We need a small five-axis robot arm with an electric hand that bolts to a bench. The customer is a rental firm that lends them to colleges and training centres. Students will run the arm into its end stops and tug at its leads, and the firm's technician has to change a motor or a worn part with ordinary hand tools. Plan on 600 a year. It's a mid-priced product: cost counts, but a unit that comes back broken costs more.

It must carry 1.2 kg, on top of the hand's own weight and centred 75 mm ahead of the tool flange, anywhere in its reach and all day. I want at least 430 mm from shoulder to tool flange, 270° of turn at the waist, and the fingers able to point straight down and put a part on the bench. Every joint should manage 60° a second, and the arm should come back to a taught point within 0.5 mm. The hand takes parts 20 to 60 mm wide and presses with 34 N a finger. When somebody hits stop, the arm mustn't drop. The back of the body has to stay within 260 mm of the waist's centre because of the guards, and the whole thing, with whatever it bolts down by, must weigh under 25 kg.

The benches have four M6 points on a 250 mm square. The tool flange is ISO 9409-1-31.5-4-M5. Power and control come from the firm's 24 V drive unit: six motor outputs, good for 2.5 times rated current for a moment, one spare switched output, and inputs for encoders and switches, all on a 15-pole and a 37-pole D-sub. We're a precision machine shop with three-axis mills. The tooling money stretches to simple moulds without slides, and fitters build everything by hand.

# The design

The worst load is the arm held straight out and level with the payload on it. I set the links at 250 mm from shoulder to elbow, 160 mm from elbow to wrist and 78 mm on to the flange, so the flange reaches 488 mm and the payload sits at 563 mm. For masses I budget 3.8 kg for the upper arm, 1.5 kg for the forearm and 1.7 kg for wrist and hand. These are estimates, and the torques below stand on them.

**Keeping the elbow's motor off the arm**

The obvious layout puts the elbow's motor and reducer at the elbow. The shoulder then carries the full moment of everything beyond it, about 24 N m, plus 1.35 kg of motor, reducer and brake at 250 mm, another 3.3 N m. A 30 W motor through 170:1 gives 0.143 × 170 × 0.7 = 17 N m, so that layout fails.

Instead the drives of shoulder and elbow both stand on the body, one each side of the shoulder. The left one turns the upper arm. The right one turns a crank on the shoulder axis, and a link carries that motion to an equal crank radius on the forearm. The forearm's moment now goes back to the body through the link, and the shoulder drive feels the outer weights only at the elbow: (1.5 + 1.7 + 1.2) × 9.81 × 0.25 = 10.8 N m. The upper arm adds 4.7 N m at most, taking its weight at mid length. That makes 15.5 N m against 17. The elbow needs about 8.6 N m and gets 0.143 × 110 × 0.7 = 11. The price is that moving the shoulder alone bends the elbow, so the controller has to couple the two.

A motor in line with the shoulder's reducer would save a belt. But at a plain 100:1 it gives only 10 N m, and with its encoder it would stand 80 mm outside the reducer's cap, 141 mm from the middle. I lay the motors across the tail instead, with belts of 20:34 and 20:22 teeth. The hood is then 218 mm wide over its caps, and its tail corners swing at 231 mm.

The input shaft of each of these two drives carries a spring-applied 0.5 N m brake. It sits after the belt, so once power is cut it holds the arm even with a broken belt, and it holds 50 N m at the reducer's output.

**The link**

The crank radius is 30 mm. With an eye of 10 mm radius round its pin it reaches 40 mm, and the recess inside the elbow's rim has a radius of 41 mm. I set the crank square to the link at mid travel, so at either end of the 110° range the lever falls to 30 × cos 55° = 17.2 mm. There the brake can load the link with 50 / 0.0172 = 2.9 kN. If someone forces the arm until the brake slips, the reducer's friction raises 50 N m to 50 / 0.7 = 71, and the link's load to about 4.2 kN. The link is cut from 12.7 mm S355 plate and joggled 31 mm sideways to pass from the crank to the elbow's right side. I estimate 222 MPa in it at that load, still to be tested.

The short lever also magnifies play: the payload lies 313 mm from the elbow, 18.2 times the lever. So the lower eye runs on needles with a sorted pin, and the upper on a preloaded spherical bearing. With about 0.008 mm left in all, the payload point loses some 0.15 mm at the range's ends.

**Waist, wrist and hand**

The waist motor lifts no weight, it only meets inertia. With about 1.5 kg m² at full stretch, the geared-up rotor counted in, its 10 N m reaches 120° a second in roughly a third of a second. Motor, reducer and one crossed roller bearing stack in line in the base. The bearing takes the tilt alone: 24 N m on its 52 mm roller circle makes 2 × 24 / 0.052 = 0.9 kN, against a 10.6 kN rating.

The wrist uses two 11 W motors. Pitch runs at 180:1 and gives a good 4.3 N m, where payload, wrist and hand ask about 2.9. Roll runs at 110:1 and gives 2.7 N m, enough to hold 1.2 kg more than 200 mm off its axis.

In the hand, a gear motor turns a 5 mm radius pinion between two racks: 0.7 / 0.005 / 2 = 70 N each, before the rails' friction. Each jaw rides on its own ball rail. The fingers bolt outside the jaws, so they close from 76 to 16 mm. Thinner parts must be held further back, between the jaws themselves. The hand has its own four M2.5 holes in the flange, which leaves the standard M5 pattern for other tools.

The flange's rim is 74 mm across, so a plain face would shut out tools that centre on the standard's 40 mm outside fit. The pattern therefore stands on a turned 40 mm step, 6 mm high. That puts the hand 6 mm further out. Its base reaches back round the step and seats on the rim, and the two together weigh 0.06 kg more.

**Making 600 a year**

Base, body, upper arm and forearm are hollow, with walls of 5 to 7 mm. Milling the base from solid would start with a 19 kg block. I have all four sand cast in A356 round cores, with at least 1.2° of draft and 2 mm of stock where bearings and housings seat. The elbow's two seats are bored in one set-up, because both carry the same axis.

Round parts are turned: aluminium for most housings, C45 for the waist's housing, the shafts and the shoulder's output flange. Sheet parts are laser cut. The hoods and most small covers are ABS with 2 to 2.5 mm walls, and their openings lean so that core and cavity shut on each other without slides.

I buy the motors, strain wave reducers, brakes, belts, bearings, switches and rails. The large reducers are rated at 40 N m and the small at 5.4. Full motor bursts reach about 42 N m at the shoulder, over 10 at the pitch and over 6.5 at the roll, so I set the drive's current limits at 2.3 times rated current for the shoulder, 1.2 for the pitch and 2 for the roll. That makes 39, 5.3 and 5.4 N m. The supplier must still allow the 71 N m of a forced brake.

**Getting the wires past five joints**

The in-line waist drive leaves no hole down its middle. Two curled cords therefore run outside, from glands on the base to glands under the hood. They can snag, which is the price of the simpler waist. Since students will tug at them, a guide on the hood must keep their loops close to the body through the whole turn. Whether the coils slide through it without catching, and what pull their glands stand, has to be tested. From the hood an 8 mm harness goes through the shoulder hub, up the upper arm and through a 26 mm bore in the elbow's left pivot. A third curled cord runs from the forearm to the hand; a nylon tie takes its pull, and what the tie and its cover stand must be tested too. The motors of shoulder, elbow and wrist and both brakes end in keyed plugs. The elbow's home switch is soldered to the harness and must get a plug.

**Building and mending it**

The fitter builds the waist unit and bolts the body on, then joins wrist, forearm and upper arm on the bench. The arm is lowered between the body's cheeks, and both reducer housings slide in from outside as its pivots. The lower hood goes on before the base.

For service, six screws free the upper hood and four let the lower one down round the neck, which opens both motors in the hood, their belts and brakes. A belt comes off only after its brake, so the arm must be propped first. The waist motor is slower, because the arm must come off its plate. The roll motor is worst: tool flange and reducer come off first.

**Against the brief**

- Payload: to be checked. On the estimated masses the shoulder stands at 15.5 of 17 N m, and the pitch brake will eat into what is left, so the finished parts must be weighed. All day isn't shown either: the motor works near its rating under a hood without vents, so its heat there must be tested, and vents added if it runs too hot.
- Reach: met, 488 mm.
- Waist turn: met, 300°.
- Fingers down to the bench: met. With the upper arm 15° above level and the forearm 61° below, the tips touch the bench 319 mm from the waist.
- Speed: met for each joint moved by itself. The shoulder is slowest, 2000 rpm / 170 = 71° a second. When shoulder and elbow bend the same way together, they share the crank's 109° a second, 54 each. Whether the firm wants 60 there too must be asked; a 20-tooth elbow pulley would give it, with 10 N m for the 8.6.
- Return within 0.5 mm: to be tested. One encoder line is 0.10 mm at the payload for the shoulder and 0.18 for the waist, and the link's play comes on top.
- Grip: met, 16 to 76 mm, with 70 N a rack, of which the rails leave each finger 65 against 34.
- No drop on stop: met at shoulder and elbow, 50 N m against 15.5 and 8.6, missed at the pitch axis, where nothing but friction keeps the wrist from sagging. Its input shaft must get a small spring-applied brake, switched with the other two through two more cores in the harness and a larger plug than its full 20-pole one; the load there is at most 2.9 / 100 = 0.029 N m, and the forearm gets a little heavier. How the brake is held beyond the belt, and which way its lead comes out of the forearm, has to be worked out. The stop also cuts the hand's motor; whether its gearbox then keeps hold of a part must be tested.
- Swing of the body: met, 231 mm.
- Mass: met by estimate, 21.6 kg with hand and bench plate.
- Bench and drive unit: met for bolts and plugs, with 6.6 mm holes on the 250 mm square and both D-subs. Whether the one switched output can feed a third brake is to be checked. The firm must say whether the unit can limit each motor's current and couple shoulder and elbow.
- Tool flange: met for the ISO pattern of screws and pin, its 20 mm pilot and, by the step, its 40 mm outside fit.
- Hard use: missed at the curled cords, because where their guide must stand to hold them through the whole turn has still to be worked out. To be tested at the end stops. The waist lands on polyurethane buffers 3° past its range, and hardened pins stop the shoulder 2° past its own. What stops elbow and pitch at their far ends has to be worked out.
- Hand tools: met for motors, belts and brakes, though the waist and roll motors are long jobs, the roll motor's lead passes the wrist only with its plug taken off, and the hand's motor is changed together with its bonded pinion, its leads and their socket. Missed for the elbow's home switch until it has its plug, and for the pressed bearings, which need a workshop press. The firm's technician must get a screw-driven puller with pressing rings, so that a spanner does the job; whether every seat gives it a hold has to be worked out. The link's upper bearing is staked in, so I sell the link as a spare with its bearings fitted.
- Cost at 600 a year: not costed. Castings, moulds and bought units must be priced before release.

The model that follows doesn't have the pitch brake, the cords' guide or the elbow switch's plug yet, and the puller isn't designed either. I won't release the arm without all four.

design.py (build123d, millimetres) builds the pieces and their assembly, and ends with product, the parts list, where each made piece names the folder of its shop programs. Its other words: bodies: what moves as one, the first standing still; joins: how the copies of a body hold; joints: a tree, each at 0 in the pose drawn; after: joints that move first; stops: copies that meet at the end of a range; loops: pins that close a linkage; couples: gears, screws, belts and cables; followers: pushed along until they touch; cables: drawn only; order: each copy with the way it comes from, and how far; show: about six seconds of the product at work; stands: false if it is held, hung or bolted down; mounted: what a wall, door or bench holds; pushed: stays until it is moved on; yearly: how many are made in a year; spec: the ratings, loads, sizes and flows of such a product; drives: what moves each axis; tools: tool points with their payload. Part 1 of 5:

FILE: design.py
import math
from functools import cache
from typing import NamedTuple

from build123d import *


class Holes(NamedTuple):
    """Like holes: their mouths, the way out of them, and a counterbore (d, depth) or countersink (d,) as head."""
    mouths: list
    out: Vector
    d: float
    depth: float
    kind: str = "drill"  # drill, tap, ream, bore, or flat for a flat bottom
    through: bool = False
    head: tuple = ()


class Turned(NamedTuple):
    """A round piece along z from start: each step is (diameter, the z where it ends); 0 inside is solid."""
    start: float
    outside: list
    inside: list = []


WAYS = {"+X": (1, 0, 0), "-X": (-1, 0, 0), "+Y": (0, 1, 0), "-Y": (0, -1, 0), "+Z": (0, 0, 1), "-Z": (0, 0, -1)}
CENTRE = [(0, 0)]


def blind(way, level, points, d, depth, kind="drill", head=()):
    """Holes in the face that looks that way at that level; points are on the other two axes."""
    k = "XYZ".index(way[1])
    return Holes([Vector(*p[:k], level, *p[k:]) for p in points], Vector(WAYS[way]), d, depth, kind, False, head)


def through(*args, **words):
    return blind(*args, **words)._replace(through=True)


def polar(r, angle, about=(0, 0)):
    return about[0] + r * math.cos(math.radians(angle)), about[1] + r * math.sin(math.radians(angle))


def bolt_circle(d, count, first=0, about=(0, 0)):
    return [polar(d / 2, first + 360 * k / count, about) for k in range(count)]


def grid(us, vs):
    return [(u, v) for u in us for v in vs]


def belt_centres(pitch, teeth, small, large):
    """How far apart a belt of so many teeth holds its two pulleys."""
    free = pitch * (teeth - (small + large) / 2)
    return (free + math.sqrt(free ** 2 - 2 * (pitch * (large - small) / math.pi) ** 2)) / 4


# ---- Axes and pose
SHOULDER_Z, UPPER_ARM, FOREARM, FLANGE_Z = 300, 250, 160, 78
WAIST_ANGLE, LEAN = -135, -10
WAIST_SWING, SHOULDER_SWING, ELBOW_SWING, PITCH_SWING, ROLL_SWING, JAW_STROKE = 150, 130, 110, 180, 180, 30
SIDES = {1: "+Y", -1: "-Y"}  # the arm's left and right

# ---- Shop sizes
FIT, PRESS, EDGE, DRAFT, STOCK, CAST_R = 0.03, 0.02, 0.3, 1.2, 2, 2.5  # pilot play, pin grip, lead-in, draft, machining stock, core fillet
SHUT_OFF = 3  # the lean of a moulded opening's edge, where core and cavity meet
SNUG, SLIP = 0.005, 0.01  # a bearing's tight seat, k5 or K6, and its sliding one, g6 or H6
CLAMP_GAP = 0.4  # under a bearing's clamp: its screws bear on the ring alone, though that may be 0.12 narrow
SHIM_T = 0.5  # a shim's middle size; each is picked from a set in steps of 0.02
PITCH = {2: 0.4, 2.5: 0.45, 3: 0.5, 4: 0.7, 5: 0.8, 8: 1.25, 16: 1.5}
SHEET_18, SHEET_14, SHEET_13, SHEET_11, PLATE_3_16, PLATE_3_8, PLATE_1_2 = 1.21, 1.9, 2.28, 3.04, 4.76, 9.53, 12.7  # gauges

# ---- Bought units
BEARINGS = {  # bore, outside, width, as sold, grams
    "Waist bearing": (40, 65, 10, "crossed roller bearing 40 x 65 x 10, split outer ring, 10.6 kN", 160),
    "Shoulder bearing": (80, 100, 10, "thin section bearing 80 x 100 x 10, radial, 15 kN", 150),
    "Crank bearing": (40, 65, 10, "crossed roller bearing 40 x 65 x 10, split outer ring, 10.6 kN", 160),
    "Elbow bearing": (70, 81, 5, "slim crossed roller bearing 70 x 81 x 5", 44),
    "Spigot bearing": (40, 52, 7, "thin section bearing 40 x 52 x 7, radial, 3.4 kN", 33),
    "Pitch bearing": (50, 65, 7, "thin section bearing 50 x 65 x 7, radial, sealed, 6.1 kN", 52),
    "Roll bearing": (50, 66, 8, "thin section bearing 50 x 66 x 8, four-point, sealed, 5 kN", 75),
    "Link bearing": (6, 14, 6, "spherical plain bearing 6 x 14 x 6, PTFE fabric lined, swaged with preload, 9 kN static", 4),
    "Bearing 6803": (17, 26, 5, "BEARING 6803", 0), "Bearing 688": (8, 16, 5, "BEARING 688", 0),
    "Bearing 685": (5, 11, 5, "BEARING 685", 0), "Bearing 684": (4, 9, 4, "BEARING 684", 0),
    "Bearing 683": (3, 7, 3, "BEARING 683", 0)}
CROSSED_ROLLERS = {"Waist bearing": (52, 3.8), "Crank bearing": (52, 3.8), "Elbow bearing": (75.2, 2)}  # the rollers' circle and diameter
SEALS = {"Lip seal": (9, 16, 3), "Output seal": (50, 58, 4), "Input seal": (12, 18, 3), "Pitch seal": (5, 9, 2), "Roll seal": (4, 8, 2)}  # shaft, seat, width


class Reducer(NamedTuple):
    """A strain wave set: the circular spline stands on z = 0, the cup hangs below it. The small ones are of the short-cup series."""
    od: float
    width: float
    pcd: float
    teeth_d: float
    cup: float
    boss: float
    boss_t: float
    bore: float
    boss_pcd: float
    boss_screw: float
    hub: float
    hub_top: float
    shaft: float
    count: int = 6
    boss_count: int = 6
    key: float = 0
    pins: list = []


class Motor(NamedTuple):
    """A motor: its face on z = 0, its shaft up, its encoder on the tail."""
    d: float
    length: float
    encoder: float
    pilot: float
    shaft: float
    shaft_l: float
    screw: float
    screws: list
    flange: float = 0


BIG = Reducer(od=70, width=7.5, pcd=62, teeth_d=50.8, cup=21.3, boss=32, boss_t=4.3, bore=16, boss_pcd=24, boss_screw=3, hub=21, hub_top=12.2, shaft=9,
              count=12, boss_count=8, key=3, pins=bolt_circle(24, 2, 22.5))
SMALL = Reducer(od=50, width=4.5, pcd=44, teeth_d=35.6, cup=6.5, boss=23, boss_t=2, bore=11, boss_pcd=16, boss_screw=2.5, hub=12, hub_top=8.5, shaft=4)
SPLINE_SCREWS, CUP_SCREWS = bolt_circle(BIG.pcd, BIG.count), bolt_circle(BIG.boss_pcd, BIG.boss_count)
SERVO_30 = Motor(d=51, length=62, encoder=18, pilot=30, shaft=9, shaft_l=15, screw=4, screws=bolt_circle(60, 4, 45), flange=54)
SERVO_11 = Motor(d=26, length=46, encoder=12, pilot=10, shaft=4, shaft_l=13.5, screw=2, screws=bolt_circle(17, 2))
PILOT_H, MOTOR_THREAD, SHAFT_FLAT, SHAFT_FLAT_L, OUTLET_H, OUTLET_Z = 1.5, 5, 0.5, 8.5, 3, 8
BRAKE_D, BRAKE_L, BRAKE_DISC, BRAKE_ARMATURE, BRAKE_BORE, BRAKE_HUB, BRAKE_HUB_L = 46, 25, 4, 2.5, 6, 10.5, 8
BRAKE_SCREWS, BRAKE_KEY = bolt_circle(40, 3, 60), 2
KEYS, KEY_L, MOTOR_KEY_Z = {2: (1.8, 4), 3: (2.7, 5.9)}, 8, 6.5  # DIN 6885 by width: floor of the shaft's way and roof of the hub's, from the axis
BELT_W, PULLEY_W, PULLEY_RIM, PULLEY_SEAT, MOTOR_TEETH = 6, 8.6, 0.8, 8, 20
BELTS = {"Shoulder": (3, 105, MOTOR_TEETH, 34), "Elbow": (3, 136, MOTOR_TEETH, 22), "Pitch": (2, 93, MOTOR_TEETH, 36)}  # pitch; teeth of belt and pulleys
BELT_FORM = {3: (0.38, 0.8, 1.15), 2: (0.25, 0.4, 0.75)}  # by pitch: land inside the pitch line, back outside it, tooth height
CENTRES = {name: belt_centres(*belt) for name, belt in BELTS.items()}
PULLEYS = {"Motor pulley": (3, MOTOR_TEETH, SERVO_30.shaft, 5), "Shoulder pulley": (3, BELTS["Shoulder"][3], PULLEY_SEAT, 17), "Elbow pulley": (3, BELTS["Elbow"][3], PULLEY_SEAT, 7),
           "Pitch motor pulley": (2, MOTOR_TEETH, 4, 3), "Pitch pulley": (2, BELTS["Pitch"][3], 4, 9)}  # pitch, teeth, bore, grams
DSUB = {"Power": (33.3, 25, 27.5), "Signal": (63.5, 55, 57.7)}  # IEC 60807-3 shells A and C: screw pitch, widths of nose and rear shell
DSUB_H, DSUB_REAR_H, DSUB_PLAY, DSUB_FLANGE, DSUB_POST, PLUG_L, GLAND_H = 8, 10.7, (1.4, 0.7), 1, 5, 31, 22
LEAD_PLUGS, LEAD_PLUG_L = {2: (6, 5), 10: (12, 7), 20: (22, 7)}, 18  # in-line pairs by their poles: width and height; mated length
GROMMETS = {"Hub grommet": (18, 15, 8), "Forearm grommet": (12, 8, 3)}  # hole, bore, wall
WASHER_M3, WASHER_M4, LUG_WASHER = 0.5, 0.8, 0.5
PIN_D, PIN_L, PEG_D, PEG_L = 6, 16, 3, 8  # hardened pins: the shoulder's stops, and the small ones of the cups and the roll's stop
DIAMOND_D, DIAMOND_LAND = PEG_D - FIT, 1  # the head of each large cup's second pin: it takes up 0.045 either way in the holes' distance
CRANK_PIN_D, CRANK_PIN_L, NEEDLE_OD, NEEDLE_L, NEEDLE_WALL, NEEDLE_PLAY = 8, 15, 12, 8, 0.5, 0.004  # the crank's pin is picked to suit its needles
LINK_SCREW_HEAD, LINK_SCREW_L, LINK_SCREW_THREAD = (10, 2), 14, 8
BUFFER_D, BUFFER_L = 10, 8

# The hand's gear motor, type JGB37-520: a 37 mm spur gearbox of 168 to 1 on a size 520 can
GEARBOX_D, GEARBOX_L, GEARBOX_AT, GEARBOX_THREAD = 37, 26.5, (-7, 0), 3  # its middle stands off the shaft
CAN_D, CAN_L, CAN_BEARING, CAN_TAIL = 33, 22.7, 10, 2.5
GEAR_BOSS, GEAR_BOSS_H, GEAR_SHAFT, GEAR_SHAFT_L, GEAR_FLAT_L = 12, 6, 6, 21, 12
GEARBOX_SCREWS, CAN_TAGS = bolt_circle(31, 6, 0, GEARBOX_AT), bolt_circle(22, 2, 90, GEARBOX_AT)

# Jaw rail, size 9 with a long carriage
RAIL_L, RAIL_W, RAIL_WAIST, RAIL_H, RAIL_PITCH, RAIL_SINK = 70, 9, 7.4, 6.5, 20, 3.5
CARRIAGE_L, CARRIAGE_BLOCK, CARRIAGE_W, CARRIAGE_Z, CARRIAGE_THREAD = 39.9, 29.9, 20, (2, 10), 3
RAIL_SCREWS, CARRIAGE_SCREWS = grid([0], [RAIL_PITCH * (k - 1.5) for k in range(4)]), grid((-7.5, 7.5), (-8, 8))

# Home switch
SWITCH_HX = -8.6  # lever's hinge along x
SWITCH_HY = 7.6  # lever's hinge above the mounting holes
SWITCH_REACH = 16  # lever's length from its hinge
SWITCH_LIFT = 12.5  # lever's slope at rest
SWITCH_WIDE = 3.6  # lever width
SWITCH_ROLLER = 4.8  # roller diameter, 0 for a plain lever
SWITCH_RISE = 3.4  # roller's axis above the lever
SWITCH_L = 19.8  # case length
SWITCH_H = 10.2  # case height
SWITCH_T = 6.4  # case thickness
SWITCH_BELOW = 2.9  # mounting holes above the case's foot
SWITCH_PITCH = 9.5  # between the mounting holes
SWITCH_HOLE = 2.35  # mounting hole
SWITCH_PX = -2.5  # plunger from the middle, along x
SWITCH_PD = 2  # plunger diameter
SWITCH_TX = [-8, 0.8, 8]  # terminals along x
SWITCH_TERM_W = 3.2  # terminal width
SWITCH_TERM_L = 6.4  # terminal length
SWITCH_TERM_T = 0.5  # terminal thickness
SWITCH_EYE = 1.6  # hole in the terminal, 0 for none

# Harness clip
CLIP_D = 8  # diameter of the cable or bundle that it holds
CLIP_W = 10  # width of the band
CLIP_T = 1.2  # thickness of the band
CLIP_BEND = 1  # inner radius of the upper leg's bend
CLIP_HOLE = 4.4  # screw hole
CLIP_HX = 12  # from the cable's axis to the screw
CLIP_END = 17  # from the cable's axis to the legs' end

# Earth lug
LUG_HOLE = 3.2  # hole in the ring
LUG_B = 5.7  # ring's outer diameter
LUG_T = 0.75  # ring thickness
LUG_F = 5  # from the stud's axis to the sleeve
LUG_H = 10  # sleeve length
LUG_BARREL = 3.3  # barrel's outer diameter; its bore is BARREL - 2 T
LUG_BARRELL = 4.8  # barrel length
LUG_SLEEVE = 4.3  # sleeve diameter before crimping

# Cable tie
CORD_BUNDLE = 4.5  # the hand's cord, which it is drawn round
CORD_W = 2.5  # strap width
CORD_T = 1  # strap thickness
CORD_HEAD_L = 5  # head length, along the strap
CORD_HEAD_W = 4.7  # width over all, across the head or its screw eye
CORD_HEAD_H = 3.6  # head height, outward from the bundle
CORD_HOLE = 0  # screw hole in the eye, 0 without one
CORD_EYE_T = 0  # thickness of the eye, 0 without one

CLIP_RISE, CLIP_LEGS, LUG_L, ROLLER_R = CLIP_D / 2 + CLIP_T, 2 * CLIP_T + 0.2, LUG_F + LUG_H, SWITCH_ROLLER / 2
LEVER_HINGE, LEVER_TRIP, LEVER_STOP = (SWITCH_HX, SWITCH_HY), 7.5, 10.5  # degrees of the lever: 2 and 2.8 mm at the roller
LEVER_HOME = (LEVER_TRIP + LEVER_STOP) / 2  # each switch is set to this on its cam: 0.4 mm past its trip and 0.4 short of its stop
SWITCH_SCREWS, SWITCH_SLOTS, SWITCH_SETTING = grid((SWITCH_PITCH / 2, -SWITCH_PITCH / 2), [0]), grid([-3.6], (-7.4, 11.6)), 2
WAIST_SWITCH_FEET = [(-11.2, -8.4), (4.4, -5.6)]  # the waist's plate swings about its first screw, in a slot at the second: 1.5 mm either way at the roller
SWITCH_PLATE_HOLES = {"switch": through("+Z", SHEET_14, SWITCH_SCREWS, 2, SHEET_14, "tap")}


class Switch(NamedTuple):
    """A home switch on its spacers and its slotted plate, placed by its roller's centre on the cam; hand -1 lies on its other side."""
    roller: tuple
    turn: float
    spacer: float = 0
    plate: float = SHEET_14
    hand: int = 1
    feet: list = SWITCH_SLOTS

    def point(self, x, y):
        """Where a point of its case lies on the face that carries it."""
        slope = SWITCH_LIFT - LEVER_HOME
        u, v = polar(SWITCH_RISE, slope + 90, polar(SWITCH_REACH, slope, LEVER_HINGE))
        return polar(y - v, self.turn + 90, polar(self.hand * (x - u), self.turn, self.roller))

    def screws(self):
        return [self.point(*p) for p in SWITCH_SCREWS]

    def slots(self):
        return [self.point(*p) for p in self.feet]

    def middle(self):
        return self.plate + self.spacer + SWITCH_T / 2


# ---- Base
FOOT_X, FOOT_W, FOOT_H, FOOT_R, FOOT_PAD, FOOT_RELIEF = (-156, 87), 192, 15, 13, 54, 2
FOOT_BOLTS, SPOT_FACE, WASHER_T = grid((-139, 66), (-82, 82)), 0.5, 1.6
BASE_TOP, BASE_WALL, BASE_BOSS, WAIST_SEAT = 150, 7, 112, 152
BOLT_SEAT, BOLT_SEAT_D = WAIST_SEAT - 15, 104  # the ceiling is faced for the heads of the waist's bolts
BASE_CEILING = BOLT_SEAT - STOCK
COLUMN = {FOOT_H - 5: (-135, 83, 76, 54, 64), BASE_TOP: (-123, 69, 66, 47, 57)}  # z: rear, nose, half width, rear and nose radius
COLUMN_BULGE = 8
BOX_X, BOX_ROOT, BOX_W, BOX_H, BOX_R, BOX_Z, BOX_MOUTH, BOX_BLEND = -160, -105, 90, 60, 7, 52, (72, 38), 4
SOCKET_Z, BOX_SCREWS = {"Power": 11.5, "Signal": -11.5}, grid((-36, 36), (-22.5, 22.5))
ACCESS, ACCESS_T, ACCESS_LEDGE = [(-91, 25), (39, 25), (32, 127), (-75, 127)], 2.5, 8
ACCESS_SCREWS, ACCESS_SEAT = [(-79, 65), (31, 65)], 64
FLOOR_X, FLOOR_W, FLOOR_R, FLOOR_LAP, FLOOR_Z = (-118, 62), 116, 35, 10, 5  # the opening underneath
FLOOR_SCREWS = grid((-70, 14), (-63.5, 63.5))
BOARD_X, BOARD_L, BOARD_W, BOARD_T, BOARD_LIFT = -74, 70, 80, 1.6, 14
BOARD_SCREWS = grid((-30, 30), (-35, 35))
BOARD_PLUGS = {"Power": (0, -8), "Arm power": (-1.5, -30), "Waist motor": (25, -19),
               "Signal": (0, 10), "Arm signal": (-2, 31), "Waist encoder": (25, 21), "Waist switch": (-25, 18)}
GLAND_X, GLAND_Y, GLAND_PLATE, GLAND_SCREW_Y = -98, 19, (80, 27), 35
DOME_X, DOME_W, DOME_H, DOME_SCREWS, DOME_WELL, DOME_SEAT = (-84, -51), 60, 24, [(-77, -11), (-77, 11)], 6.5, 20
DOG_R, DOG_W, RING_BOLTS, WAIST_PILOT, BASE_EARTH = 58, 28, bolt_circle(94, 6), 84, (-50, 40)
WAIST_SWITCH = Switch(polar(DOG_R + ROLLER_R, -WAIST_SWING - 9), -90, spacer=2, feet=WAIST_SWITCH_FEET)
WAIST_SWITCH_LEAD = (-77, 3.7)
BUFFER_ANGLE, BUFFER_R, BUFFER_Z = WAIST_SWING + 3, 55.5, 166.6  # where the dog meets a buffer
STOP_X, STOP_Y, STOP_Z, STOP_BACK, STOP_SCREWS = (-72, -59), (-3.5, 26.5), (BASE_TOP - 1, 159), -66, grid([-65.5], (12.5, 22))
STOP_HEAD = (BUFFER_Z - BUFFER_D / 2, BUFFER_Z + BUFFER_D / 2)
STOP_HOLES = {"base": through("+Z", STOP_Z[1], STOP_SCREWS, 5.3, STOP_Z[1] - STOP_Z[0])}
BASE_HOLES = {
    "waist": through("+Z", WAIST_SEAT, CENTRE, WAIST_PILOT, WAIST_SEAT - BASE_CEILING, "bore"),
    "bench": through("+Z", FOOT_H, FOOT_BOLTS, 9, FOOT_H, head=(17, SPOT_FACE)),
    "glands": through("+Z", BASE_TOP, grid([GLAND_X], (-GLAND_Y, GLAND_Y)), 17, BASE_WALL + 3),
    "gland plate": through("+Z", BASE_TOP, grid([GLAND_X], (-GLAND_SCREW_Y, GLAND_SCREW_Y)), 3, BASE_WALL + 2, "tap"),
    "dome": through("+Z", BASE_TOP, DOME_SCREWS, 3, BASE_WALL, "tap"),
    "switch": through("+Z", BASE_TOP, WAIST_SWITCH.slots(), 3, BASE_WALL, "tap"),
    "switch lead": through("+Z", BASE_TOP, [WAIST_SWITCH_LEAD], 4.5, BASE_WALL),
    "stop": through("+Z", STOP_Z[0], STOP_SCREWS, 5, STOP_Z[0] - BASE_CEILING, "tap"),
    "earth": through("-Y", -70, [BASE_EARTH], 3, 11, "tap", (11.5, 5.5)),
    "ring": through("+Z", WAIST_SEAT, RING_BOLTS, 4.5, WAIST_SEAT - BASE_CEILING),
    "floor": blind("-Z", FLOOR_Z, FLOOR_SCREWS, 3, 6, "tap"),
    "tag": blind("-Y", -BOX_W / 2 - 1.4, grid((-156, -146), [62]), 2, 4),  # for the drive rivets of an owner's tag
    "connectors": blind("-X", BOX_X, [(y, BOX_Z + z) for y, z in BOX_SCREWS], 3, 7, "tap"),
    **{("access", s): through(w, s * ACCESS_SEAT, ACCESS_SCREWS, 3, 9, "tap") for s, w in SIDES.items()}}
BENCH_PLATE_X, BENCH_PLATE_W, BENCH_PLATE_CORNER = (-174, 101), 290, 8
BENCH_PLATE_HOLES = {"base": through("+Z", PLATE_3_8, FOOT_BOLTS, 8, PLATE_3_8, "tap"), "bench": through("+Z", PLATE_3_8, grid((-161.5, 88.5), (-125, 125)), 6.6, PLATE_3_8)}
FLOOR_PLATE_HOLES = {"board": through("+Z", SHEET_14, [(BOARD_X + x, y) for x, y in BOARD_SCREWS], 4.2, SHEET_14)}
CONNECTOR_PLATE_HOLES = {name: through("+Z", SHEET_14, grid((-pitch / 2, pitch / 2), [SOCKET_Z[name]]), 3, SHEET_14, "tap") for name, (pitch, *_) in DSUB.items()}
GLAND_PLATE_HOLES = {"glands": through("+Z", PLATE_3_16, grid([0], (-GLAND_Y, GLAND_Y)), 16, PLATE_3_16, "tap"),
                     "base": through("+Z", PLATE_3_16, grid([0], (-GLAND_SCREW_Y, GLAND_SCREW_Y)), 3.4, PLATE_3_16, head=(6.7,))}

# ---- Waist drive, at its heights in the base
RING_D, RING_Z, RING_TOP, WAIST_BEARING_Z, WAIST_OUTPUT, WAIST_MOTOR_Z, WAIST_FOOT = 104, 158, 163, 149, 130, 90, 94
WAIST_SPLINE, WAIST_RACE = WAIST_OUTPUT - BIG.cup, WAIST_BEARING_Z + BEARINGS["Waist bearing"][2]
HOUSING_TOP, SHAFT_TOP = RING_Z - CLAMP_GAP, RING_TOP - CLAMP_GAP  # the ring clamps the bearing's outer race, and the body its inner one
RING_SCREWS, MOTOR_FLANGE_SCREWS, BODY_BOLTS = bolt_circle(73, 8, 22.5), bolt_circle(77, 4), bolt_circle(28, 8, 22.5)
WAIST_HOUSING = Turned(WAIST_FOOT, [(WAIST_PILOT - 2 * FIT, WAIST_SEAT), (RING_D, HOUSING_TOP)], [(BIG.od, WAIST_SPLINE), (53, WAIST_BEARING_Z - 2), (58, WAIST_BEARING_Z), (65, HOUSING_TOP)])
WAIST_HOUSING_HOLES = {
    "bolts": through("+Z", HOUSING_TOP, RING_BOLTS, 4, HOUSING_TOP - WAIST_SEAT, "tap"), "ring": blind("+Z", HOUSING_TOP, RING_SCREWS, 3, 8, "tap"),
    "spline": blind("-Z", WAIST_SPLINE, SPLINE_SCREWS, 3, 10, "tap"), "flange": blind("-Z", WAIST_FOOT, MOTOR_FLANGE_SCREWS, 3, 7, "tap")}
WAIST_RING = Turned(RING_Z, [(RING_D, RING_TOP)], [(65.1, WAIST_RACE), (58, RING_TOP)])
WAIST_RING_HOLES = {"ring": through("+Z", RING_TOP, RING_SCREWS, 3.4, 5, head=(6, 3.2))}
WAIST_SHAFT = Turned(WAIST_OUTPUT, [(BIG.boss, WAIST_OUTPUT + 2), (47, WAIST_BEARING_Z), (40, SHAFT_TOP)], [(BIG.bore, WAIST_OUTPUT + 3), (0, SHAFT_TOP)])
WAIST_SHAFT_HOLES = {"body": blind("+Z", SHAFT_TOP, BODY_BOLTS, 5, 10, "tap"), "cup": blind("-Z", WAIST_OUTPUT, CUP_SCREWS, 3, 9, "tap"),
                     "cup pins": blind("-Z", WAIST_OUTPUT, [(x, -y) for x, y in BIG.pins], PEG_D - PRESS, PEG_L / 2, "ream")}
MOTOR_FLANGE = Turned(WAIST_MOTOR_Z, [(83, WAIST_FOOT), (BIG.od - FIT, WAIST_FOOT + 2)], [(SERVO_30.pilot, WAIST_MOTOR_Z + 2), (11, WAIST_FOOT - 1), (16, WAIST_FOOT + 2)])
MOTOR_FLANGE_HOLES = {"housing": through("-Z", WAIST_MOTOR_Z, MOTOR_FLANGE_SCREWS, 3.4, 4), "motor": through("-Z", WAIST_MOTOR_Z, SERVO_30.screws, 4.5, 6)}
DOG_X, DOG_Z, DOG_CORNER, DOG_SCREWS = (43, 52.6, DOG_R), (152.6, 161.5, 164, 171), 1.7, grid((-7, 7), [167])
DOG_HOLES = {"body": through("+X", DOG_X[2], DOG_SCREWS, 3.4, DOG_X[2] - DOG_X[0], head=(6.2, 4.2))}

# ---- Flexspline clamps, in their reducer's frame
BIG_CLAMP_TOP, SMALL_CLAMP_TOP = -13, -3
BIG_CLAMP = Turned(-BIG.cup - 2.5, [(BIG.bore - FIT, BIG.boss_t - BIG.cup), (BIG.boss, BIG_CLAMP_TOP), (16, -10)], [(0, -16), (9, -15), (11 - SNUG, -10)])
BIG_CLAMP_HOLES = {"cup": through("+Z", BIG_CLAMP_TOP, CUP_SCREWS, 3.4, 4)}
SMALL_CLAMP = Turned(-SMALL.cup - 2, [(SMALL.bore - FIT, SMALL.boss_t - SMALL.cup), (SMALL.boss, SMALL_CLAMP_TOP), (10, -1)], [(0, -5), (5.6, -4), (7 - SNUG, -1)])
SMALL_CLAMP_HOLES = {"cup": through("+Z", SMALL_CLAMP_TOP, bolt_circle(SMALL.boss_pcd, 6), 2.9, 2)}

# ---- Body, about the shoulder axis: x forward, y to the arm's left
CHEEK_IN, CHEEK_OUT, CHEEK_R, EAR_X, EAR_H = 53, 60, 60, -85, 64
NECK = {-129: (-60, 51, 56.5, 60, 1), -EAR_H / 2: (-63, 51, 63, 65, 14)}  # z: rear, front, half width at the ends and in the middle, rear bevel
NECK_FOOT, NECK_BACK, NECK_FLOOR, COLLAR_D, COLLAR_Z, BODY_WALL = min(NECK), -63, -111, 100, (RING_TOP + 1 - SHOULDER_Z, -128), 7
NECK_CONE = -126.5  # where the neck's sloping underside leaves the collar: as cast it clears the switch dome
SILL, CREST, BACK_WALL_TOP = (52, -103), (21, -79), -52  # the sloping floor under the arm
SCREW_WAY_X, SCREW_WAY_Z = 33.5, (-78, -58)  # the neck's walls are milled where the screws of the arm's covers dip between them
PLATE_SCREWS, HOUSING_PCD, HOUSING_PILOT = grid((-68, -79), (-25, 25)), 97, 85
HOUSING_SCREWS, HOUSING_PIN = bolt_circle(HOUSING_PCD, 6, 30), bolt_circle(HOUSING_PCD, 1)
BODY_FOOT, BODY_FLOOR, RACE_BOSS, SHOULDER_DOG_SEAT = WAIST_RACE - SHOULDER_Z, -125, 47, 61
SHOULDER_SWITCH = Switch(polar(SHOULDER_DOG_SEAT + WASHER_M4 + 4 + ROLLER_R, 180 - LEAN), -90, spacer=2, plate=0)  # its dog is an M4 head, set by washers
STOP_PIN_R, STOP_PIN_ANGLE, STOP_GROOVE_Y, OVERRUN = 56, 205, 47, 2  # a pin in each cheek runs in a groove of the arm's hub
BODY_HOLES = {
    "spigot": blind("-Z", BODY_FOOT, CENTRE, 40 + FIT, RING_TOP - SHOULDER_Z - BODY_FOOT, "bore"),
    "bolts": through("-Z", RING_TOP - SHOULDER_Z, BODY_BOLTS, 5.5, BODY_FLOOR + SHOULDER_Z - RING_TOP),
    "bolt seats": blind("+Z", BODY_FLOOR + STOCK, BODY_BOLTS, 10, STOCK, "flat"),
    "dog": blind("+X", DOG_X[0], [(y, z - SHOULDER_Z) for y, z in DOG_SCREWS], 3, 10, "tap"),
    "zero mark": blind("+X", NECK[NECK_FOOT][1], [(0, -111)], 3, 3),
    "switch": through("+Y", CHEEK_OUT, SHOULDER_SWITCH.screws(), 2, CHEEK_OUT - CHEEK_IN, "tap"),
    "driver": through("-Y", -CHEEK_OUT, SHOULDER_SWITCH.screws(), 7, CHEEK_OUT - CHEEK_IN),
    **{(name, s): through(w, s * CHEEK_OUT, points, d, CHEEK_OUT - CHEEK_IN, kind) for s, w in SIDES.items() for name, points, d, kind in
       (("pilot", CENTRE, HOUSING_PILOT, "bore"), ("housing", HOUSING_SCREWS, 4, "tap"), ("plate", PLATE_SCREWS, 4, "tap"),
        ("dowel", HOUSING_PIN, 3 - PRESS, "ream"), ("stop", [polar(STOP_PIN_R, STOP_PIN_ANGLE)], PIN_D - PRESS, "ream"))}}

# ---- Shoulder and elbow cartridges: z runs outward from the arm's middle
SPLINE_Y, SHOULDER_BEARING_Y, OUTPUT_SEAL_Y, CAP_Y, PULLEY_Y, BRAKE_SPACER = 43.5, 40, 18, 61, 63.5, 12
OUTPUT_Y, SPLINE_TOP, BRAKE_PLATE_Y = SPLINE_Y - BIG.cup, SPLINE_Y + BIG.width, CAP_Y + SHEET_18 + BRAKE_SPACER
BRAKE_PLATE_T = 4.7  # ground: it is the brake's friction face
BRAKE_Y, INPUT_SEAL_Y = BRAKE_PLATE_Y + BRAKE_PLATE_T, CAP_Y - 6
# The housing is the reducer's grease room: one seal runs on the output, one on the input shaft
SHOULDER_HOUSING = Turned(OUTPUT_SEAL_Y, [(78.6, SHOULDER_BEARING_Y - 1), (80 - SLIP, SHOULDER_BEARING_Y + 10 + SHIM_T), (HOUSING_PILOT - 2 * FIT, CHEEK_OUT), (105, CHEEK_OUT + 4)],
                          [(SEALS["Output seal"][1], OUTPUT_SEAL_Y + SEALS["Output seal"][2]), (53, SPLINE_Y), (BIG.od, CHEEK_OUT + 4)])
SHOULDER_HOUSING_HOLES = {
    "body": through("+Z", CHEEK_OUT + 4, HOUSING_SCREWS, 4.5, 4), "dowel": through("+Z", CHEEK_OUT + 4, HOUSING_PIN, 3 + PRESS, 4, "ream"),
    "jacking screws": through("+Z", CHEEK_OUT + 4, bolt_circle(HOUSING_PCD, 2, 120), 4, 4, "tap"), "spline": blind("+Z", SPLINE_Y, SPLINE_SCREWS, 3, 8, "tap")}
OUTPUT_STEPS = [(SEALS["Output seal"][0], OUTPUT_Y - 0.7), (49.4, OUTPUT_Y - 0.3), (BIG.boss, OUTPUT_Y)]  # the seal's land, its lead-in and the cup's seat
OUTPUT_RIM, OUTPUT_PILOT = OUTPUT_SEAL_Y - 0.5, [(0, OUTPUT_Y - 3), (BIG.bore, OUTPUT_Y)]
OUTPUT_HOLES = {"cup": through("+Z", OUTPUT_Y, CUP_SCREWS, 3, 8, "tap"), "cup pins": blind("+Z", OUTPUT_Y, BIG.pins, PEG_D - PRESS, PEG_L / 2, "ream")}
INPUT_CAP = Turned(SPLINE_TOP, [(BIG.od - FIT, CAP_Y)], [(53, SPLINE_TOP + 1), (SEALS["Input seal"][1], INPUT_SEAL_Y), (13.5, CAP_Y - 5), (16, CAP_Y)])
BRAKE_POSTS = SPLINE_SCREWS[::4]
INPUT_CAP_HOLES = {"brake": through("+Z", CAP_Y, BRAKE_POSTS, 3.4, 10), "spline": through("+Z", CAP_Y, [p for p in SPLINE_SCREWS if p not in BRAKE_POSTS], 3.4, 10, head=(6.2, 3.5))}
# The 688 in the cap locates the shaft; its tail floats 1 mm either way in the 685
INPUT_SHAFT = Turned(SPLINE_Y - 15, [(5 - SLIP, SPLINE_Y - 9), (6.8, SPLINE_Y - 5), (BIG.shaft, SPLINE_TOP - 0.3), (SEALS["Input seal"][0], INPUT_SEAL_Y + 0.3), (10.4, CAP_Y - 5),
                                     (PULLEY_SEAT, 73), (BRAKE_BORE, 88.5)])
INPUT_FLATS, FLAT_L, INPUT_KEYS = [PULLEY_Y + PULLEY_W / 2], 4, {BIG.key: SPLINE_Y - 2.5, BRAKE_KEY: BRAKE_Y}
BRAKE_PLATE_HOLES = {"brake": through("+Z", PLATE_3_16, BRAKE_SCREWS, 3, PLATE_3_16, "tap"), "posts": through("+Z", PLATE_3_16, BRAKE_POSTS, 3.4, PLATE_3_16)}
MOTOR_PLATE_X, MOTOR_PLATE_Z, BELT_TAKE_UP = (-204, -62), (-40.5, 31), 3
BAR, BAR_X, BAR_SCREW_Y, BAR_CLIP_Y = 12.7, (-96, -190), 45, -22

# ---- Hood
HOOD_WALL, HOOD_REAR, HOOD_HALF, HOOD_CORNER, HOOD_EDGE, HOOD_SLOT = 2.5, -224, 85, 32, 6, -61
HOOD_TOP, HOOD_EAVE, HOOD_BEVEL, HOOD_DEPTH, HOOD_LIP = 48, 32, 22, 44, 26
DRUM_R, DRUM_BLEND = 67, (2, 6)  # the drum runs into the tail below and above
BRAKE_CAP_R, BRAKE_CAP_Y, BRAKE_CAP_BLEND = 47, 109, 4
HOOD_POSTS, POST_Z = grid((-35, 35), (-94, 94)) + grid([-210], (-25, 25)), 15  # the posts meet above the seam
HOOD_GLANDS = [(-138, -36), (-114, -46)]
BAR_Z = HOOD_WALL - HOOD_DEPTH + BAR / 2
BAR_HOLES = {"hood": through("-Z", -BAR / 2, grid([0], (-BAR_SCREW_Y, BAR_SCREW_Y)), 3, BAR, "tap"), "clip": through("-Z", -BAR / 2, [(0, BAR_CLIP_Y)], 4, BAR, "tap"),
             **{s: blind(w, s * CHEEK_OUT, CENTRE, 4, 8.5, "tap") for s, w in SIDES.items()}}

# ---- Upper arm, about the shoulder axis, z along it
HUB_R, HUB_BLEND, HUB_Y, ARM_Y, ARM_ROOT, ELBOW_R, ARM_WALL, FORK_Y, FORK_R, FORK_BACK = 63, 8, 51, 48, 50, 45, 5, 33.5, 45, 222
FORK_MARGIN = 4  # the fork's inner faces are milled to within this of its floor
ROOT_SCREWS, FORK_SCREWS = grid((-41, 41), [71]), grid((-40.5, 40.5), [226])  # the right cover has the second pair in place of a screw at its top
COVER_SCREWS = {1: [*ROOT_SCREWS, polar(40, 102, (0, UPPER_ARM))], -1: ROOT_SCREWS + FORK_SCREWS}
CRANK_R = 30  # the longest that leaves the link's eye inside the elbow's rim
CRANK_BEARING_Y, CRANK_ROOM, CRANK_ROOM_Y, HUB_BOSS, HUB_BOSS_Y, HUB_RING_Y, FLANGE_PCD = 1, 80, 2, 90, 8, 37, 76
FLANGE_SCREWS, FLANGE_PIN = bolt_circle(FLANGE_PCD, 8, 22.5), bolt_circle(FLANGE_PCD, 1)
CRANK_ANGLE = 180 + ELBOW_SWING / 2  # square to the link at mid travel
CRANK_PIN, CRANK_RACE = polar(CRANK_R, CRANK_ANGLE), CRANK_BEARING_Y + BEARINGS["Crank bearing"][2]
ELBOW_AT, ELBOW_BEARING_Y, LINK_ROOM_Y, SPIGOT_SEAT, SPIGOT_D, SPIGOT_SCREWS = (0, UPPER_ARM), 33.2, 38.2, 40.5, 44, bolt_circle(55, 4, 45)
HARNESS_HOLE, HARNESS_SEAT, CHANNEL_W, CHANNEL_Y = (-21, 20), -53.8, 14, FORK_Y + ARM_WALL
ELBOW_SWITCH, ELBOW_SWITCH_Y = Switch((11, 187), -15, hand=-1), 37  # under the right cover; a ramp on the link presses it
ARM_CLIPS, ZERO_MARK = grid([-18], (69, 125)), -35
UPPER_ARM_HOLES = {
    "crank bearing": blind("+Y", HUB_BOSS_Y, CENTRE, BEARINGS["Crank bearing"][1], HUB_BOSS_Y - CRANK_BEARING_Y, "bore"),
    "crank lip": through("+Y", CRANK_BEARING_Y, CENTRE, 58, CRANK_BEARING_Y + CRANK_ROOM_Y + STOCK, "bore"),  # the datum of the right side's seats
    "crank": blind("-Y", -CRANK_ROOM_Y - STOCK, CENTRE, CRANK_ROOM + 2 * STOCK, STOCK, "flat"),
    "flange": through("+Y", HUB_BOSS_Y, FLANGE_SCREWS, 4, HUB_BOSS_Y + CRANK_ROOM_Y, "tap"),
    "flange pin": blind("+Y", HUB_BOSS_Y, FLANGE_PIN, 5 - PRESS, 5.5, "ream"),
    "clips": through("+Y", ARM_WALL / 2, ARM_CLIPS, 4, ARM_WALL, "tap"),
    "earth": through("+Y", ARM_WALL / 2, [(25, 125)], 3, ARM_WALL, "tap"),
    "zero mark": Holes([Vector(HUB_R, 0, 0).rotate(Axis.Y, -ZERO_MARK)], Vector(1, 0, 0).rotate(Axis.Y, -ZERO_MARK), 3, 3),
    "switch": through("-Y", -ELBOW_SWITCH_Y, ELBOW_SWITCH.slots(), 3, 6, "tap"),
    "harness": through("-Z", -HUB_R, [HARNESS_HOLE], GROMMETS["Hub grommet"][0], HUB_R + HARNESS_SEAT + GROMMETS["Hub grommet"][2], "flat", (23, HUB_R + HARNESS_SEAT)),
    "dog": blind("-X", -SHOULDER_DOG_SEAT - 1.2, [(47, 0)], 4, 7.5, "tap", (9.5, 1.2)),
    "link room": blind("-Y", -ARM_Y, [ELBOW_AT], BEARINGS["Elbow bearing"][1] + 1, ARM_Y - LINK_ROOM_Y, "flat"),
    "elbow": through("-Y", -LINK_ROOM_Y, [ELBOW_AT], BEARINGS["Elbow bearing"][1] - PRESS, LINK_ROOM_Y - FORK_Y + STOCK, "bore"),
    "spigot room": blind("+Y", ARM_Y, [ELBOW_AT], 73, ARM_Y - SPIGOT_SEAT, "flat"),
    "spigot": through("+Y", SPIGOT_SEAT, [ELBOW_AT], SPIGOT_D, SPIGOT_SEAT - FORK_Y + STOCK, "bore"),
    "spigot screws": through("+Y", SPIGOT_SEAT, [(x, UPPER_ARM + z) for x, z in SPIGOT_SCREWS], 3, SPIGOT_SEAT - FORK_Y, "tap"),
    **{key: holes for s, w in SIDES.items() for key, holes in {
        ("shoulder", s): blind(w, s * HUB_Y, CENTRE, 100 - SNUG, HUB_Y - SHOULDER_BEARING_Y, "bore"),
        ("cover", s): blind(w, s * ARM_Y, COVER_SCREWS[s], 3, 7, "tap")}.items()}}
# The shoulder's cup drives the arm through this steel flange and its dowel; its screws clamp the outer ring of the crank's bearing
FLANGE_FOOT, FLANGE_RIM, CRANK_PLATE_D = HUB_BOSS_Y + CLAMP_GAP, 15, 45
OUTPUT_FLANGE = Turned(FLANGE_FOOT, [(86, FLANGE_RIM), (60, OUTPUT_RIM), *OUTPUT_STEPS],
                       [(BEARINGS["Crank bearing"][1], CRANK_RACE), (58, CRANK_RACE + 0.5), (CRANK_PLATE_D + 2, CRANK_RACE + 3.5), *OUTPUT_PILOT])
OUTPUT_FLANGE_HOLES = OUTPUT_HOLES | {"arm": through("+Z", FLANGE_RIM, FLANGE_SCREWS, 4.5, FLANGE_RIM - FLANGE_FOOT, head=(9,)),
                                      "dowel": through("+Z", FLANGE_RIM, FLANGE_PIN, 5 + PRESS, FLANGE_RIM - FLANGE_FOOT, "ream")}

# ---- Elbow linkage
# The link's lower eye runs on needles between the crank's two cheeks, shimmed to 0.02 of side play; its upper eye has a preloaded ball
CRANK_CHEEKS, CRANK_HUB_R, CRANK_TIP_R, CRANK_NECK, CRANK_SCREWS = (OUTPUT_RIM - CRANK_PIN_L, OUTPUT_RIM), 26, 8, 18, bolt_circle(33, 8, 22.5)
EYE_Y, EYE_W = sum(CRANK_CHEEKS) / 2, NEEDLE_L + 0.4
CRANK_FORK = [EYE_Y + side * (EYE_W / 2 + SHIM_T + SLIP) for side in (-1, 1)]
CRANK = Turned(1.5 - CRANK_RACE, [(BEARINGS["Crank bearing"][0], -CRANK_BEARING_Y), (RACE_BOSS, CRANK_CHEEKS[0]), (2 * (CRANK_R + CRANK_TIP_R) + 1, CRANK_CHEEKS[1]), *OUTPUT_STEPS],
               [(24, 0), *OUTPUT_PILOT])
CRANK_HOLES = OUTPUT_HOLES | {"pin": through("+Z", CRANK_CHEEKS[1], [(CRANK_R, 0)], CRANK_PIN_D - PRESS, CRANK_PIN_L, "ream"), "plate": blind("-Z", CRANK.start, CRANK_SCREWS, 3, 7, "tap")}
CRANK_PLATE_HOLES = {"crank": through("+Z", SHEET_11, CRANK_SCREWS, 3.4, SHEET_11, head=(6.7,))}
HUB_SEAT, HUB_FACE, HUB_PILOT, HUB_PCD = 30.5, 39, 34, 52
LINK_BALL = HUB_FACE + BEARINGS["Link bearing"][2] / 2
LINK_Y, LINK_BENDS, LINK_BEND_R = (10.5, 41.7), (70, 160), 13  # the plate's middle before and after its joggle, and the joggle's ends
LINK_LOW, LINK_HIGH, LINK_STEPS = (EYE_Y - EYE_W / 2, EYE_Y + EYE_W / 2), (HUB_FACE + 0.4, ARM_Y - 0.6), (53, 168)  # the faces of its two milled ends, and where each begins
LINK_EYE, LINK_INSIDE, LINK_FRONT, LINK_BACK = 10, 7.6, (-15, -20), 6.5  # from its axis to its front edge at the crank and at each bend, and to its back edge
LINK_HOLES = {"needles": through("-Z", LINK_LOW[0], CENTRE, NEEDLE_OD - PRESS, EYE_W, "bore"),
              "screw": through("-Z", LINK_HIGH[0], [(UPPER_ARM, 0)], 11.5, LINK_HIGH[1] - LINK_HIGH[0]),
              "ball": blind("-Z", LINK_HIGH[0], [(UPPER_ARM, 0)], 14 - PRESS / 2, LINK_BALL + 2 - LINK_HIGH[0], "bore")}
STAKE, STAKE_D = 0.3, 15.6  # a ring punch swages a lip over the ball's outer ring, which holds it when the link pushes; the punch's circle
# On the right the roller bearing carries the link's pull, both rings tight so that it adds no play; on the left a ball bearing locates the forearm
HUB_D = BEARINGS["Elbow bearing"][0]
ELBOW_HUB = Turned(HUB_SEAT - 3, [(HUB_PILOT - FIT, HUB_SEAT), (HUB_D + SNUG, LINK_ROOM_Y), (HUB_D + 3, HUB_FACE)], [(28, HUB_FACE)])
ELBOW_HUB_HOLES = {"forearm": through("+Z", HUB_FACE, bolt_circle(HUB_PCD, 4, 45), 4.5, HUB_FACE - HUB_SEAT, head=(9,)),
                   "pin": through("+Z", HUB_FACE, [(CRANK_R, 0)], PIN_D, HUB_FACE - HUB_SEAT, "ream")}
# The hub seats on the forearm, and grips the bearing's inner ring through the spacer and a shim that is picked up to 0.02 too thick
ELBOW_SHIM_Y = ELBOW_BEARING_Y - SHIM_T
HUB_SPACER = Turned(HUB_SEAT, [(HUB_D + 4, ELBOW_SHIM_Y)], [(HUB_D + 0.1, ELBOW_SHIM_Y)])
SPIGOT_RACE, SPIGOT_BORE, SPIGOT_BOLTS, RETAINER_SCREWS = HUB_SEAT - BEARINGS["Spigot bearing"][2], 26, bolt_circle(33, 3, -90), bolt_circle(60.5, 4, 45)
ELBOW_SPIGOT = Turned(SPIGOT_RACE + 2, [(40 - SLIP, HUB_SEAT), (SPIGOT_D - FIT, SPIGOT_SEAT), (64, SPIGOT_SEAT + 3)], [(SPIGOT_BORE, SPIGOT_SEAT + 3)])
ELBOW_SPIGOT_HOLES = {"arm": through("+Z", SPIGOT_SEAT + 3, SPIGOT_SCREWS, 3.4, 3), "clamp": through("+Z", SPIGOT_SEAT + 3, SPIGOT_BOLTS, 3.4, SPIGOT_SEAT + 1 - SPIGOT_RACE)}

SPIGOT_CLAMP = Turned(SPIGOT_RACE - 4, [(SPIGOT_D, SPIGOT_RACE), (40 - FIT, SPIGOT_RACE + 1.7)], [(SPIGOT_BORE, SPIGOT_RACE + 1.7)])
SPIGOT_CLAMP_HOLES = {"spigot": through("+Z", SPIGOT_RACE + 1.7, SPIGOT_BOLTS, 3, 5.7, "tap")}
ELBOW_RETAINER_HOLES = {"forearm": through("+Z", SHEET_13, RETAINER_SCREWS, 3.4, SHEET_13, head=(6.7,))}

# ---- Forearm, about the elbow axis, z along it
FORE_R, FORE_Y, FORE_WALL, FORE_TOP, WRIST_GAP, BARREL_D = 42, 32.5, 5, 137, 43.5, 74
PITCH_STOP, PITCH_STOP_X, PITCH_STOP_W = 138.7, 38.5, 16  # the wrist's neck lands on this pad before its switch bottoms
WRIST_AT, PITCH_MOTOR_Z, INNER_Y = (0, FOREARM), FOREARM - CENTRES["Pitch"], FORE_Y - FORE_WALL
PITCH_SCREWS = [polar(37.5, a) for a in (5, 60, 120, 175)]
CHEEK_Y, TONGUE_W, TONGUE_Z, CHEEK_SCREWS, CHEEK_PINS = 24, 70, 111, grid((-29, 29), [118]), grid((-20, 20), [115])
OVAL_R, OVAL_Z, OVAL_SCREWS, BELT_COVER_H = 33, 98, [(0, 71), (0, FOREARM + 27.5)], 25
WIRE_COVER_H, COVER_WALL, CORD_X = 7, 2, 52
BLOCK_X, BLOCK_W, BLOCK_Z, BLOCK_H, BLOCK_SCREWS = 41, 49, (83, 119), 21, grid((-17, 17), [92])
# With the wrist bent home its barrel presses both switches; the roll's lets go over half a turn, so it tells which way home lies
PITCH_SWITCH = Switch(polar(BARREL_D / 2 + ROLLER_R, 265, WRIST_AT), 0, spacer=8)
ROLL_SWITCH = Switch(polar(BARREL_D / 2 + ROLLER_R, 275, WRIST_AT), 0, spacer=2, hand=-1)
MOUNT_SCREWS, FORE_CLIP = grid((-20.5, 20.5), [0]), (-11, 76)
HUB_RECESS = {1: HUB_SEAT - CLAMP_GAP, -1: -HUB_SEAT}  # the floors under the bearing's retainer and under the hub
FOREARM_HOLES = {
    "pitch pilot": through("+Y", FORE_Y, [WRIST_AT], 56, FORE_WALL, "bore"),
    "pitch": through("+Y", FORE_Y, [(x, FOREARM + z) for x, z in PITCH_SCREWS], 3.4, FORE_WALL, head=(6.2, 1.2)),
    "accessory": blind("+Y", FORE_Y, [(-37, 127)], 3, 7, "tap"),  # for a user's cord clip; a screw plugs it
    "earth": through("+Y", FORE_Y, [(20, 87)], 3, FORE_WALL, "tap"),
    "clip": through("-Y", -FORE_Y, [FORE_CLIP], 4, FORE_WALL, "tap"), "driver": through("+Y", FORE_Y, [FORE_CLIP], 8, FORE_WALL),
    "motor": through("+Y", FORE_Y, [(0, PITCH_MOTOR_Z)], 30, FORE_WALL, "flat"),
    "mount": through("+Y", FORE_Y, [(x, PITCH_MOTOR_Z) for x, _ in MOUNT_SCREWS], 3, FORE_WALL, "tap"),
    "cheek": blind("-Y", -CHEEK_Y, CHEEK_SCREWS, 4, 9, "tap"),
    "cheek pins": blind("-Y", -CHEEK_Y, CHEEK_PINS, 3 - PRESS, 5, "ream"),
    "block": through("+X", BLOCK_X, BLOCK_SCREWS, 3, 5, "tap"),
    "switches": blind("+X", BLOCK_X, PITCH_SWITCH.slots() + ROLL_SWITCH.slots(), 3, 5.5, "tap"),
    "leads": through("+X", BLOCK_X, [(0, 97)], GROMMETS["Forearm grommet"][0], 5, head=(18, 1)),
    "hub pilot": through("-Y", -HUB_SEAT, CENTRE, HUB_PILOT, 7, "bore"),
    "hub": through("-Y", -HUB_SEAT, bolt_circle(HUB_PCD, 4, CRANK_ANGLE + 45), 4, 7, "tap"),
    "link": through("-Y", -HUB_SEAT, [CRANK_PIN], 5, 7, "tap"),
    "bearing": blind("+Y", HUB_RECESS[1], CENTRE, BEARINGS["Spigot bearing"][1], HUB_RECESS[1] - SPIGOT_RACE, "bore"),
    "bearing lip": through("+Y", SPIGOT_RACE, CENTRE, 48, 2.5, "flat"),
    "retainer": through("+Y", HUB_RECESS[1], RETAINER_SCREWS, 3, 9, "tap"),
    **{("cover", s): through(w, s * FORE_Y, OVAL_SCREWS[:1], 3, FORE_WALL, "tap") for s, w in SIDES.items()}}
WRIST_CHEEK_HOLES = {
    "bearing": blind("+Y", -CHEEK_Y, [WRIST_AT], 26 + SLIP, 5 + SHIM_T, "bore"),  # a shim on its floor sets both pitch bearings against each other, without end play
    "leads": through("+Y", -CHEEK_Y - 5, [WRIST_AT], 21, FORE_Y - CHEEK_Y - 5, "flat"),
    "pins": through("+Y", -CHEEK_Y, CHEEK_PINS, 3 + PRESS, FORE_Y - CHEEK_Y, "ream"),
    "forearm": through("-Y", -FORE_Y, CHEEK_SCREWS, 4.5, FORE_Y - CHEEK_Y, head=(7.5, 4.2)), "cover": through("-Y", -FORE_Y, OVAL_SCREWS[1:], 3, FORE_Y - CHEEK_Y, "tap")}

# ---- Pitch drive: z runs to the arm's left from its middle
PITCH_SPLINE_Y, PITCH_BEARING_Y, PITCH_INPUT_Y, PITCH_CAP_Y, PITCH_MOTOR_Y, PITCH_PULLEY_Y = 27.5, 15.5, 39.5, 42, 41, 45.5
PITCH_OUTPUT_Y, PITCH_HUB_Y, PITCH_SEAL_Y, PITCH_RETAINER_Y = PITCH_SPLINE_Y - SMALL.cup, PITCH_SPLINE_Y + SMALL.hub_top, PITCH_INPUT_Y - 0.9, PITCH_INPUT_Y + 4
PITCH_HOUSING = Turned(PITCH_BEARING_Y, [(50 - SLIP, PITCH_BEARING_Y + 7), (54, PITCH_BEARING_Y + 7.5), (82.5, INNER_Y), (56 - FIT, 36)], [(38, PITCH_SPLINE_Y), (SMALL.od, 36)])
PITCH_HOUSING_HOLES = {"forearm": through("+Z", INNER_Y, [(x, -z) for x, z in PITCH_SCREWS], 3, 4.5, "tap"), "spline": blind("+Z", PITCH_SPLINE_Y, bolt_circle(SMALL.pcd, 6), 3, 6.5, "tap")}
PITCH_CAP = Turned(PITCH_SPLINE_Y + SMALL.width, [(SMALL.od - FIT, 37), (61, PITCH_CAP_Y), (37, PITCH_RETAINER_Y)],
                   [(38, 33), (14, PITCH_SEAL_Y - SEALS["Pitch seal"][2]), (SEALS["Pitch seal"][1], PITCH_SEAL_Y), (7.5, PITCH_INPUT_Y), (9, PITCH_RETAINER_Y)])
PITCH_RETAINER_SCREWS = bolt_circle(31, 2)
PITCH_CAP_HOLES = {"spline": through("+Z", PITCH_CAP_Y, bolt_circle(SMALL.pcd, 6), 3.4, 10), "cover": through("+Z", PITCH_CAP_Y, [(0, FOREARM - OVAL_SCREWS[1][1])], 3, 5, "tap"),
                   "retainer": blind("+Z", PITCH_RETAINER_Y, PITCH_RETAINER_SCREWS, 2, 4.5, "tap")}
# The 684 in the cap locates the shaft; its tail floats 0.8 mm in the 683
PITCH_SHAFT = Turned(PITCH_SPLINE_Y - 4, [(3 - SLIP, PITCH_SPLINE_Y - 0.2), (SMALL.shaft, PITCH_HUB_Y), (SEALS["Pitch seal"][0], PITCH_INPUT_Y), (SMALL.shaft, PITCH_PULLEY_Y + PULLEY_W)])
PITCH_FLATS = (PITCH_HUB_Y - 2.2, PITCH_PULLEY_Y + PULLEY_W / 2)
MOUNT_W, MOUNT_L, MOUNT_TOP = 52, 32, PITCH_MOTOR_Y + 2  # the mount brings the motor's face to within 9 mm of the belt, and slides to tighten it
MOUNT_HOLES = {"case": blind("-Z", FORE_Y, CENTRE, SERVO_11.d + 0.4, PITCH_MOTOR_Y - FORE_Y, "flat"), "pilot": through("-Z", PITCH_MOTOR_Y, CENTRE, SERVO_11.pilot, 2, "ream"),
               "motor": through("+Z", MOUNT_TOP, SERVO_11.screws, 2.2, 2)}

# ---- Wrist housing, about the pitch axis, x along the tool
WRIST_R, WRIST_Y, NECK_X, NECK_H, MOTOR_BORE, NECK_PILOT, NECK_SCREWS = 41.5, (-23.5, 22), 43, 42, 27, 31, grid((-10, 10), (-17.3, 17.3))
WRIST_HOLES = {
    "leads": blind("+X", NECK_X, [(-15.5, 0)], 10, 76), "motor": blind("+X", NECK_X, CENTRE, MOTOR_BORE, 78, "flat"),
    "pilot": blind("+X", NECK_X, CENTRE, NECK_PILOT, 2.5, "bore"), "roll housing": blind("+X", NECK_X, NECK_SCREWS, 3, 8, "tap"), "trunnion": blind("-Y", -CHEEK_Y - 5, CENTRE, 12, 14),
    "cup pilot": blind("+Y", PITCH_OUTPUT_Y, CENTRE, SMALL.bore, 2.5, "bore"), "cup": blind("+Y", PITCH_OUTPUT_Y, bolt_circle(SMALL.boss_pcd, 6), 2.5, 5.2, "tap")}
PITCH_SEAT = blind("+Y", WRIST_Y[1], CENTRE, 65 - SNUG, WRIST_Y[1] - PITCH_BEARING_Y, "bore")
TRUNNION = Turned(-WRIST_Y[0] - 1, [(20, CHEEK_Y), (17 + SNUG, CHEEK_Y + 5)])

# ---- Roll drive: z runs along the tool from the pitch axis
ROLL_MOTOR_Z, ROLL_SEAL_Z, ROLL_BEARING_Z, ROLL_SPLINE_Z, BARREL_SEAM = 42.5, 45, 46.5, 56, 65
HOME_CAM, HOME_CAM_Z, HOME_CAM_ENDS = 1.6, 51.2, (-160, -20)  # depth, the z it reaches, and ends of the relief that frees the roll's switch
ROLL_NOSE, ROLL_RACE, ROLL_OUTPUT, ROLL_FLOOR = ROLL_SPLINE_Z - SMALL.width, ROLL_BEARING_Z + 8, ROLL_SPLINE_Z + SMALL.cup, ROLL_SEAL_Z + SEALS["Roll seal"][2]
ROLL_HOUSING = Turned(NECK_X - 2, [(NECK_PILOT - FIT, NECK_X), (70, NECK_X + 2), (54, ROLL_BEARING_Z), (50 - SLIP, ROLL_NOSE)],
                      [(SERVO_11.d + 0.4, ROLL_MOTOR_Z), (SERVO_11.pilot, ROLL_MOTOR_Z + 1.6), (6.5, ROLL_SEAL_Z), (SEALS["Roll seal"][1], ROLL_FLOOR), (22, ROLL_NOSE - 1), (38, ROLL_NOSE)])
ROLL_HOUSING_HOLES = {
    "wrist": through("+Z", ROLL_NOSE, [(z, y) for y, z in NECK_SCREWS], 3.4, ROLL_NOSE - NECK_X, head=(6, 5)),
    "spline": through("+Z", ROLL_NOSE, bolt_circle(SMALL.pcd, 6), 3, ROLL_NOSE - NECK_X, "tap"), "motor": through("+Z", ROLL_FLOOR, SERVO_11.screws, 2.4, ROLL_FLOOR - ROLL_MOTOR_Z)}
KEY_SLOT = (5, 4.3)  # width and depth of the way for the set screw's key
# The roll's stop: a pin in the flange takes a floating ring along by its inner tab, until its outer tab ends in the gap of the clamp's rim
ROLL_STOP, STOP_RING_Z, STOP_RING_R, STOP_TAB_R, STOP_TAB_W, ROLL_PIN_R = ROLL_SWING + 8, (59, 62.2), (21.9, 26.7), (18.5, 28.5), 5, 20.1
STOP_FLOAT = ROLL_STOP - 180 + math.degrees(math.asin((STOP_TAB_W + PEG_D) / 2 / ROLL_PIN_R))
# The clamp seats on the circular spline, and grips the bearing's inner ring through a shim that is picked 0.02 to 0.04 too thick
ROLL_CLAMP = Turned(ROLL_RACE + SHIM_T, [(54, ROLL_RACE + 1), (56.8, STOP_RING_Z[1])], [(SMALL.od + 0.1, ROLL_SPLINE_Z), (36.6, STOP_RING_Z[0]), (2 * STOP_RING_R[1] + 0.4, STOP_RING_Z[1])])
ROLL_CLAMP_HOLES = {"spline": through("+Z", STOP_RING_Z[0], bolt_circle(SMALL.pcd, 6), 3.4, STOP_RING_Z[0] - ROLL_SPLINE_Z, head=(6.9,))}
# Screws through the flange's rim draw the sleeve up, and so clamp the outer ring between the sleeve's lip and the flange's spigot
SLEEVE_END, SLEEVE_SCREWS = BARREL_SEAM - CLAMP_GAP, bolt_circle(69.5, 6, 30)
ROLL_SLEEVE = Turned(ROLL_BEARING_Z - 1, [(BARREL_D, SLEEVE_END)], [(62, ROLL_BEARING_Z), (66 - SNUG, SLEEVE_END)])
ROLL_SLEEVE_HOLES = {"flange": blind("+Z", SLEEVE_END, SLEEVE_SCREWS, 2, 5.5, "tap")}
TOOL_RIM, TOOL_STEP = FLANGE_Z - 6, 40  # the tools' pattern stands on a step, so that they can centre on its outside too
TOOL_FLANGE = Turned(ROLL_RACE, [(66 - FIT, BARREL_SEAM), (BARREL_D, TOOL_RIM), (TOOL_STEP, FLANGE_Z)], [(62, ROLL_RACE + 0.8), (58, ROLL_OUTPUT), (SMALL.bore, ROLL_OUTPUT + 2.5), (0, FLANGE_Z - 2.2), (20, FLANGE_Z)])
TOOL_SCREWS, TOOL_PIN = bolt_circle(31.5, 4, 45), bolt_circle(31.5, 1)  # ISO 9409-1-31.5-4-M5
ADAPTER_SCREWS = bolt_circle(63, 2, 15) + bolt_circle(63, 2, -15)
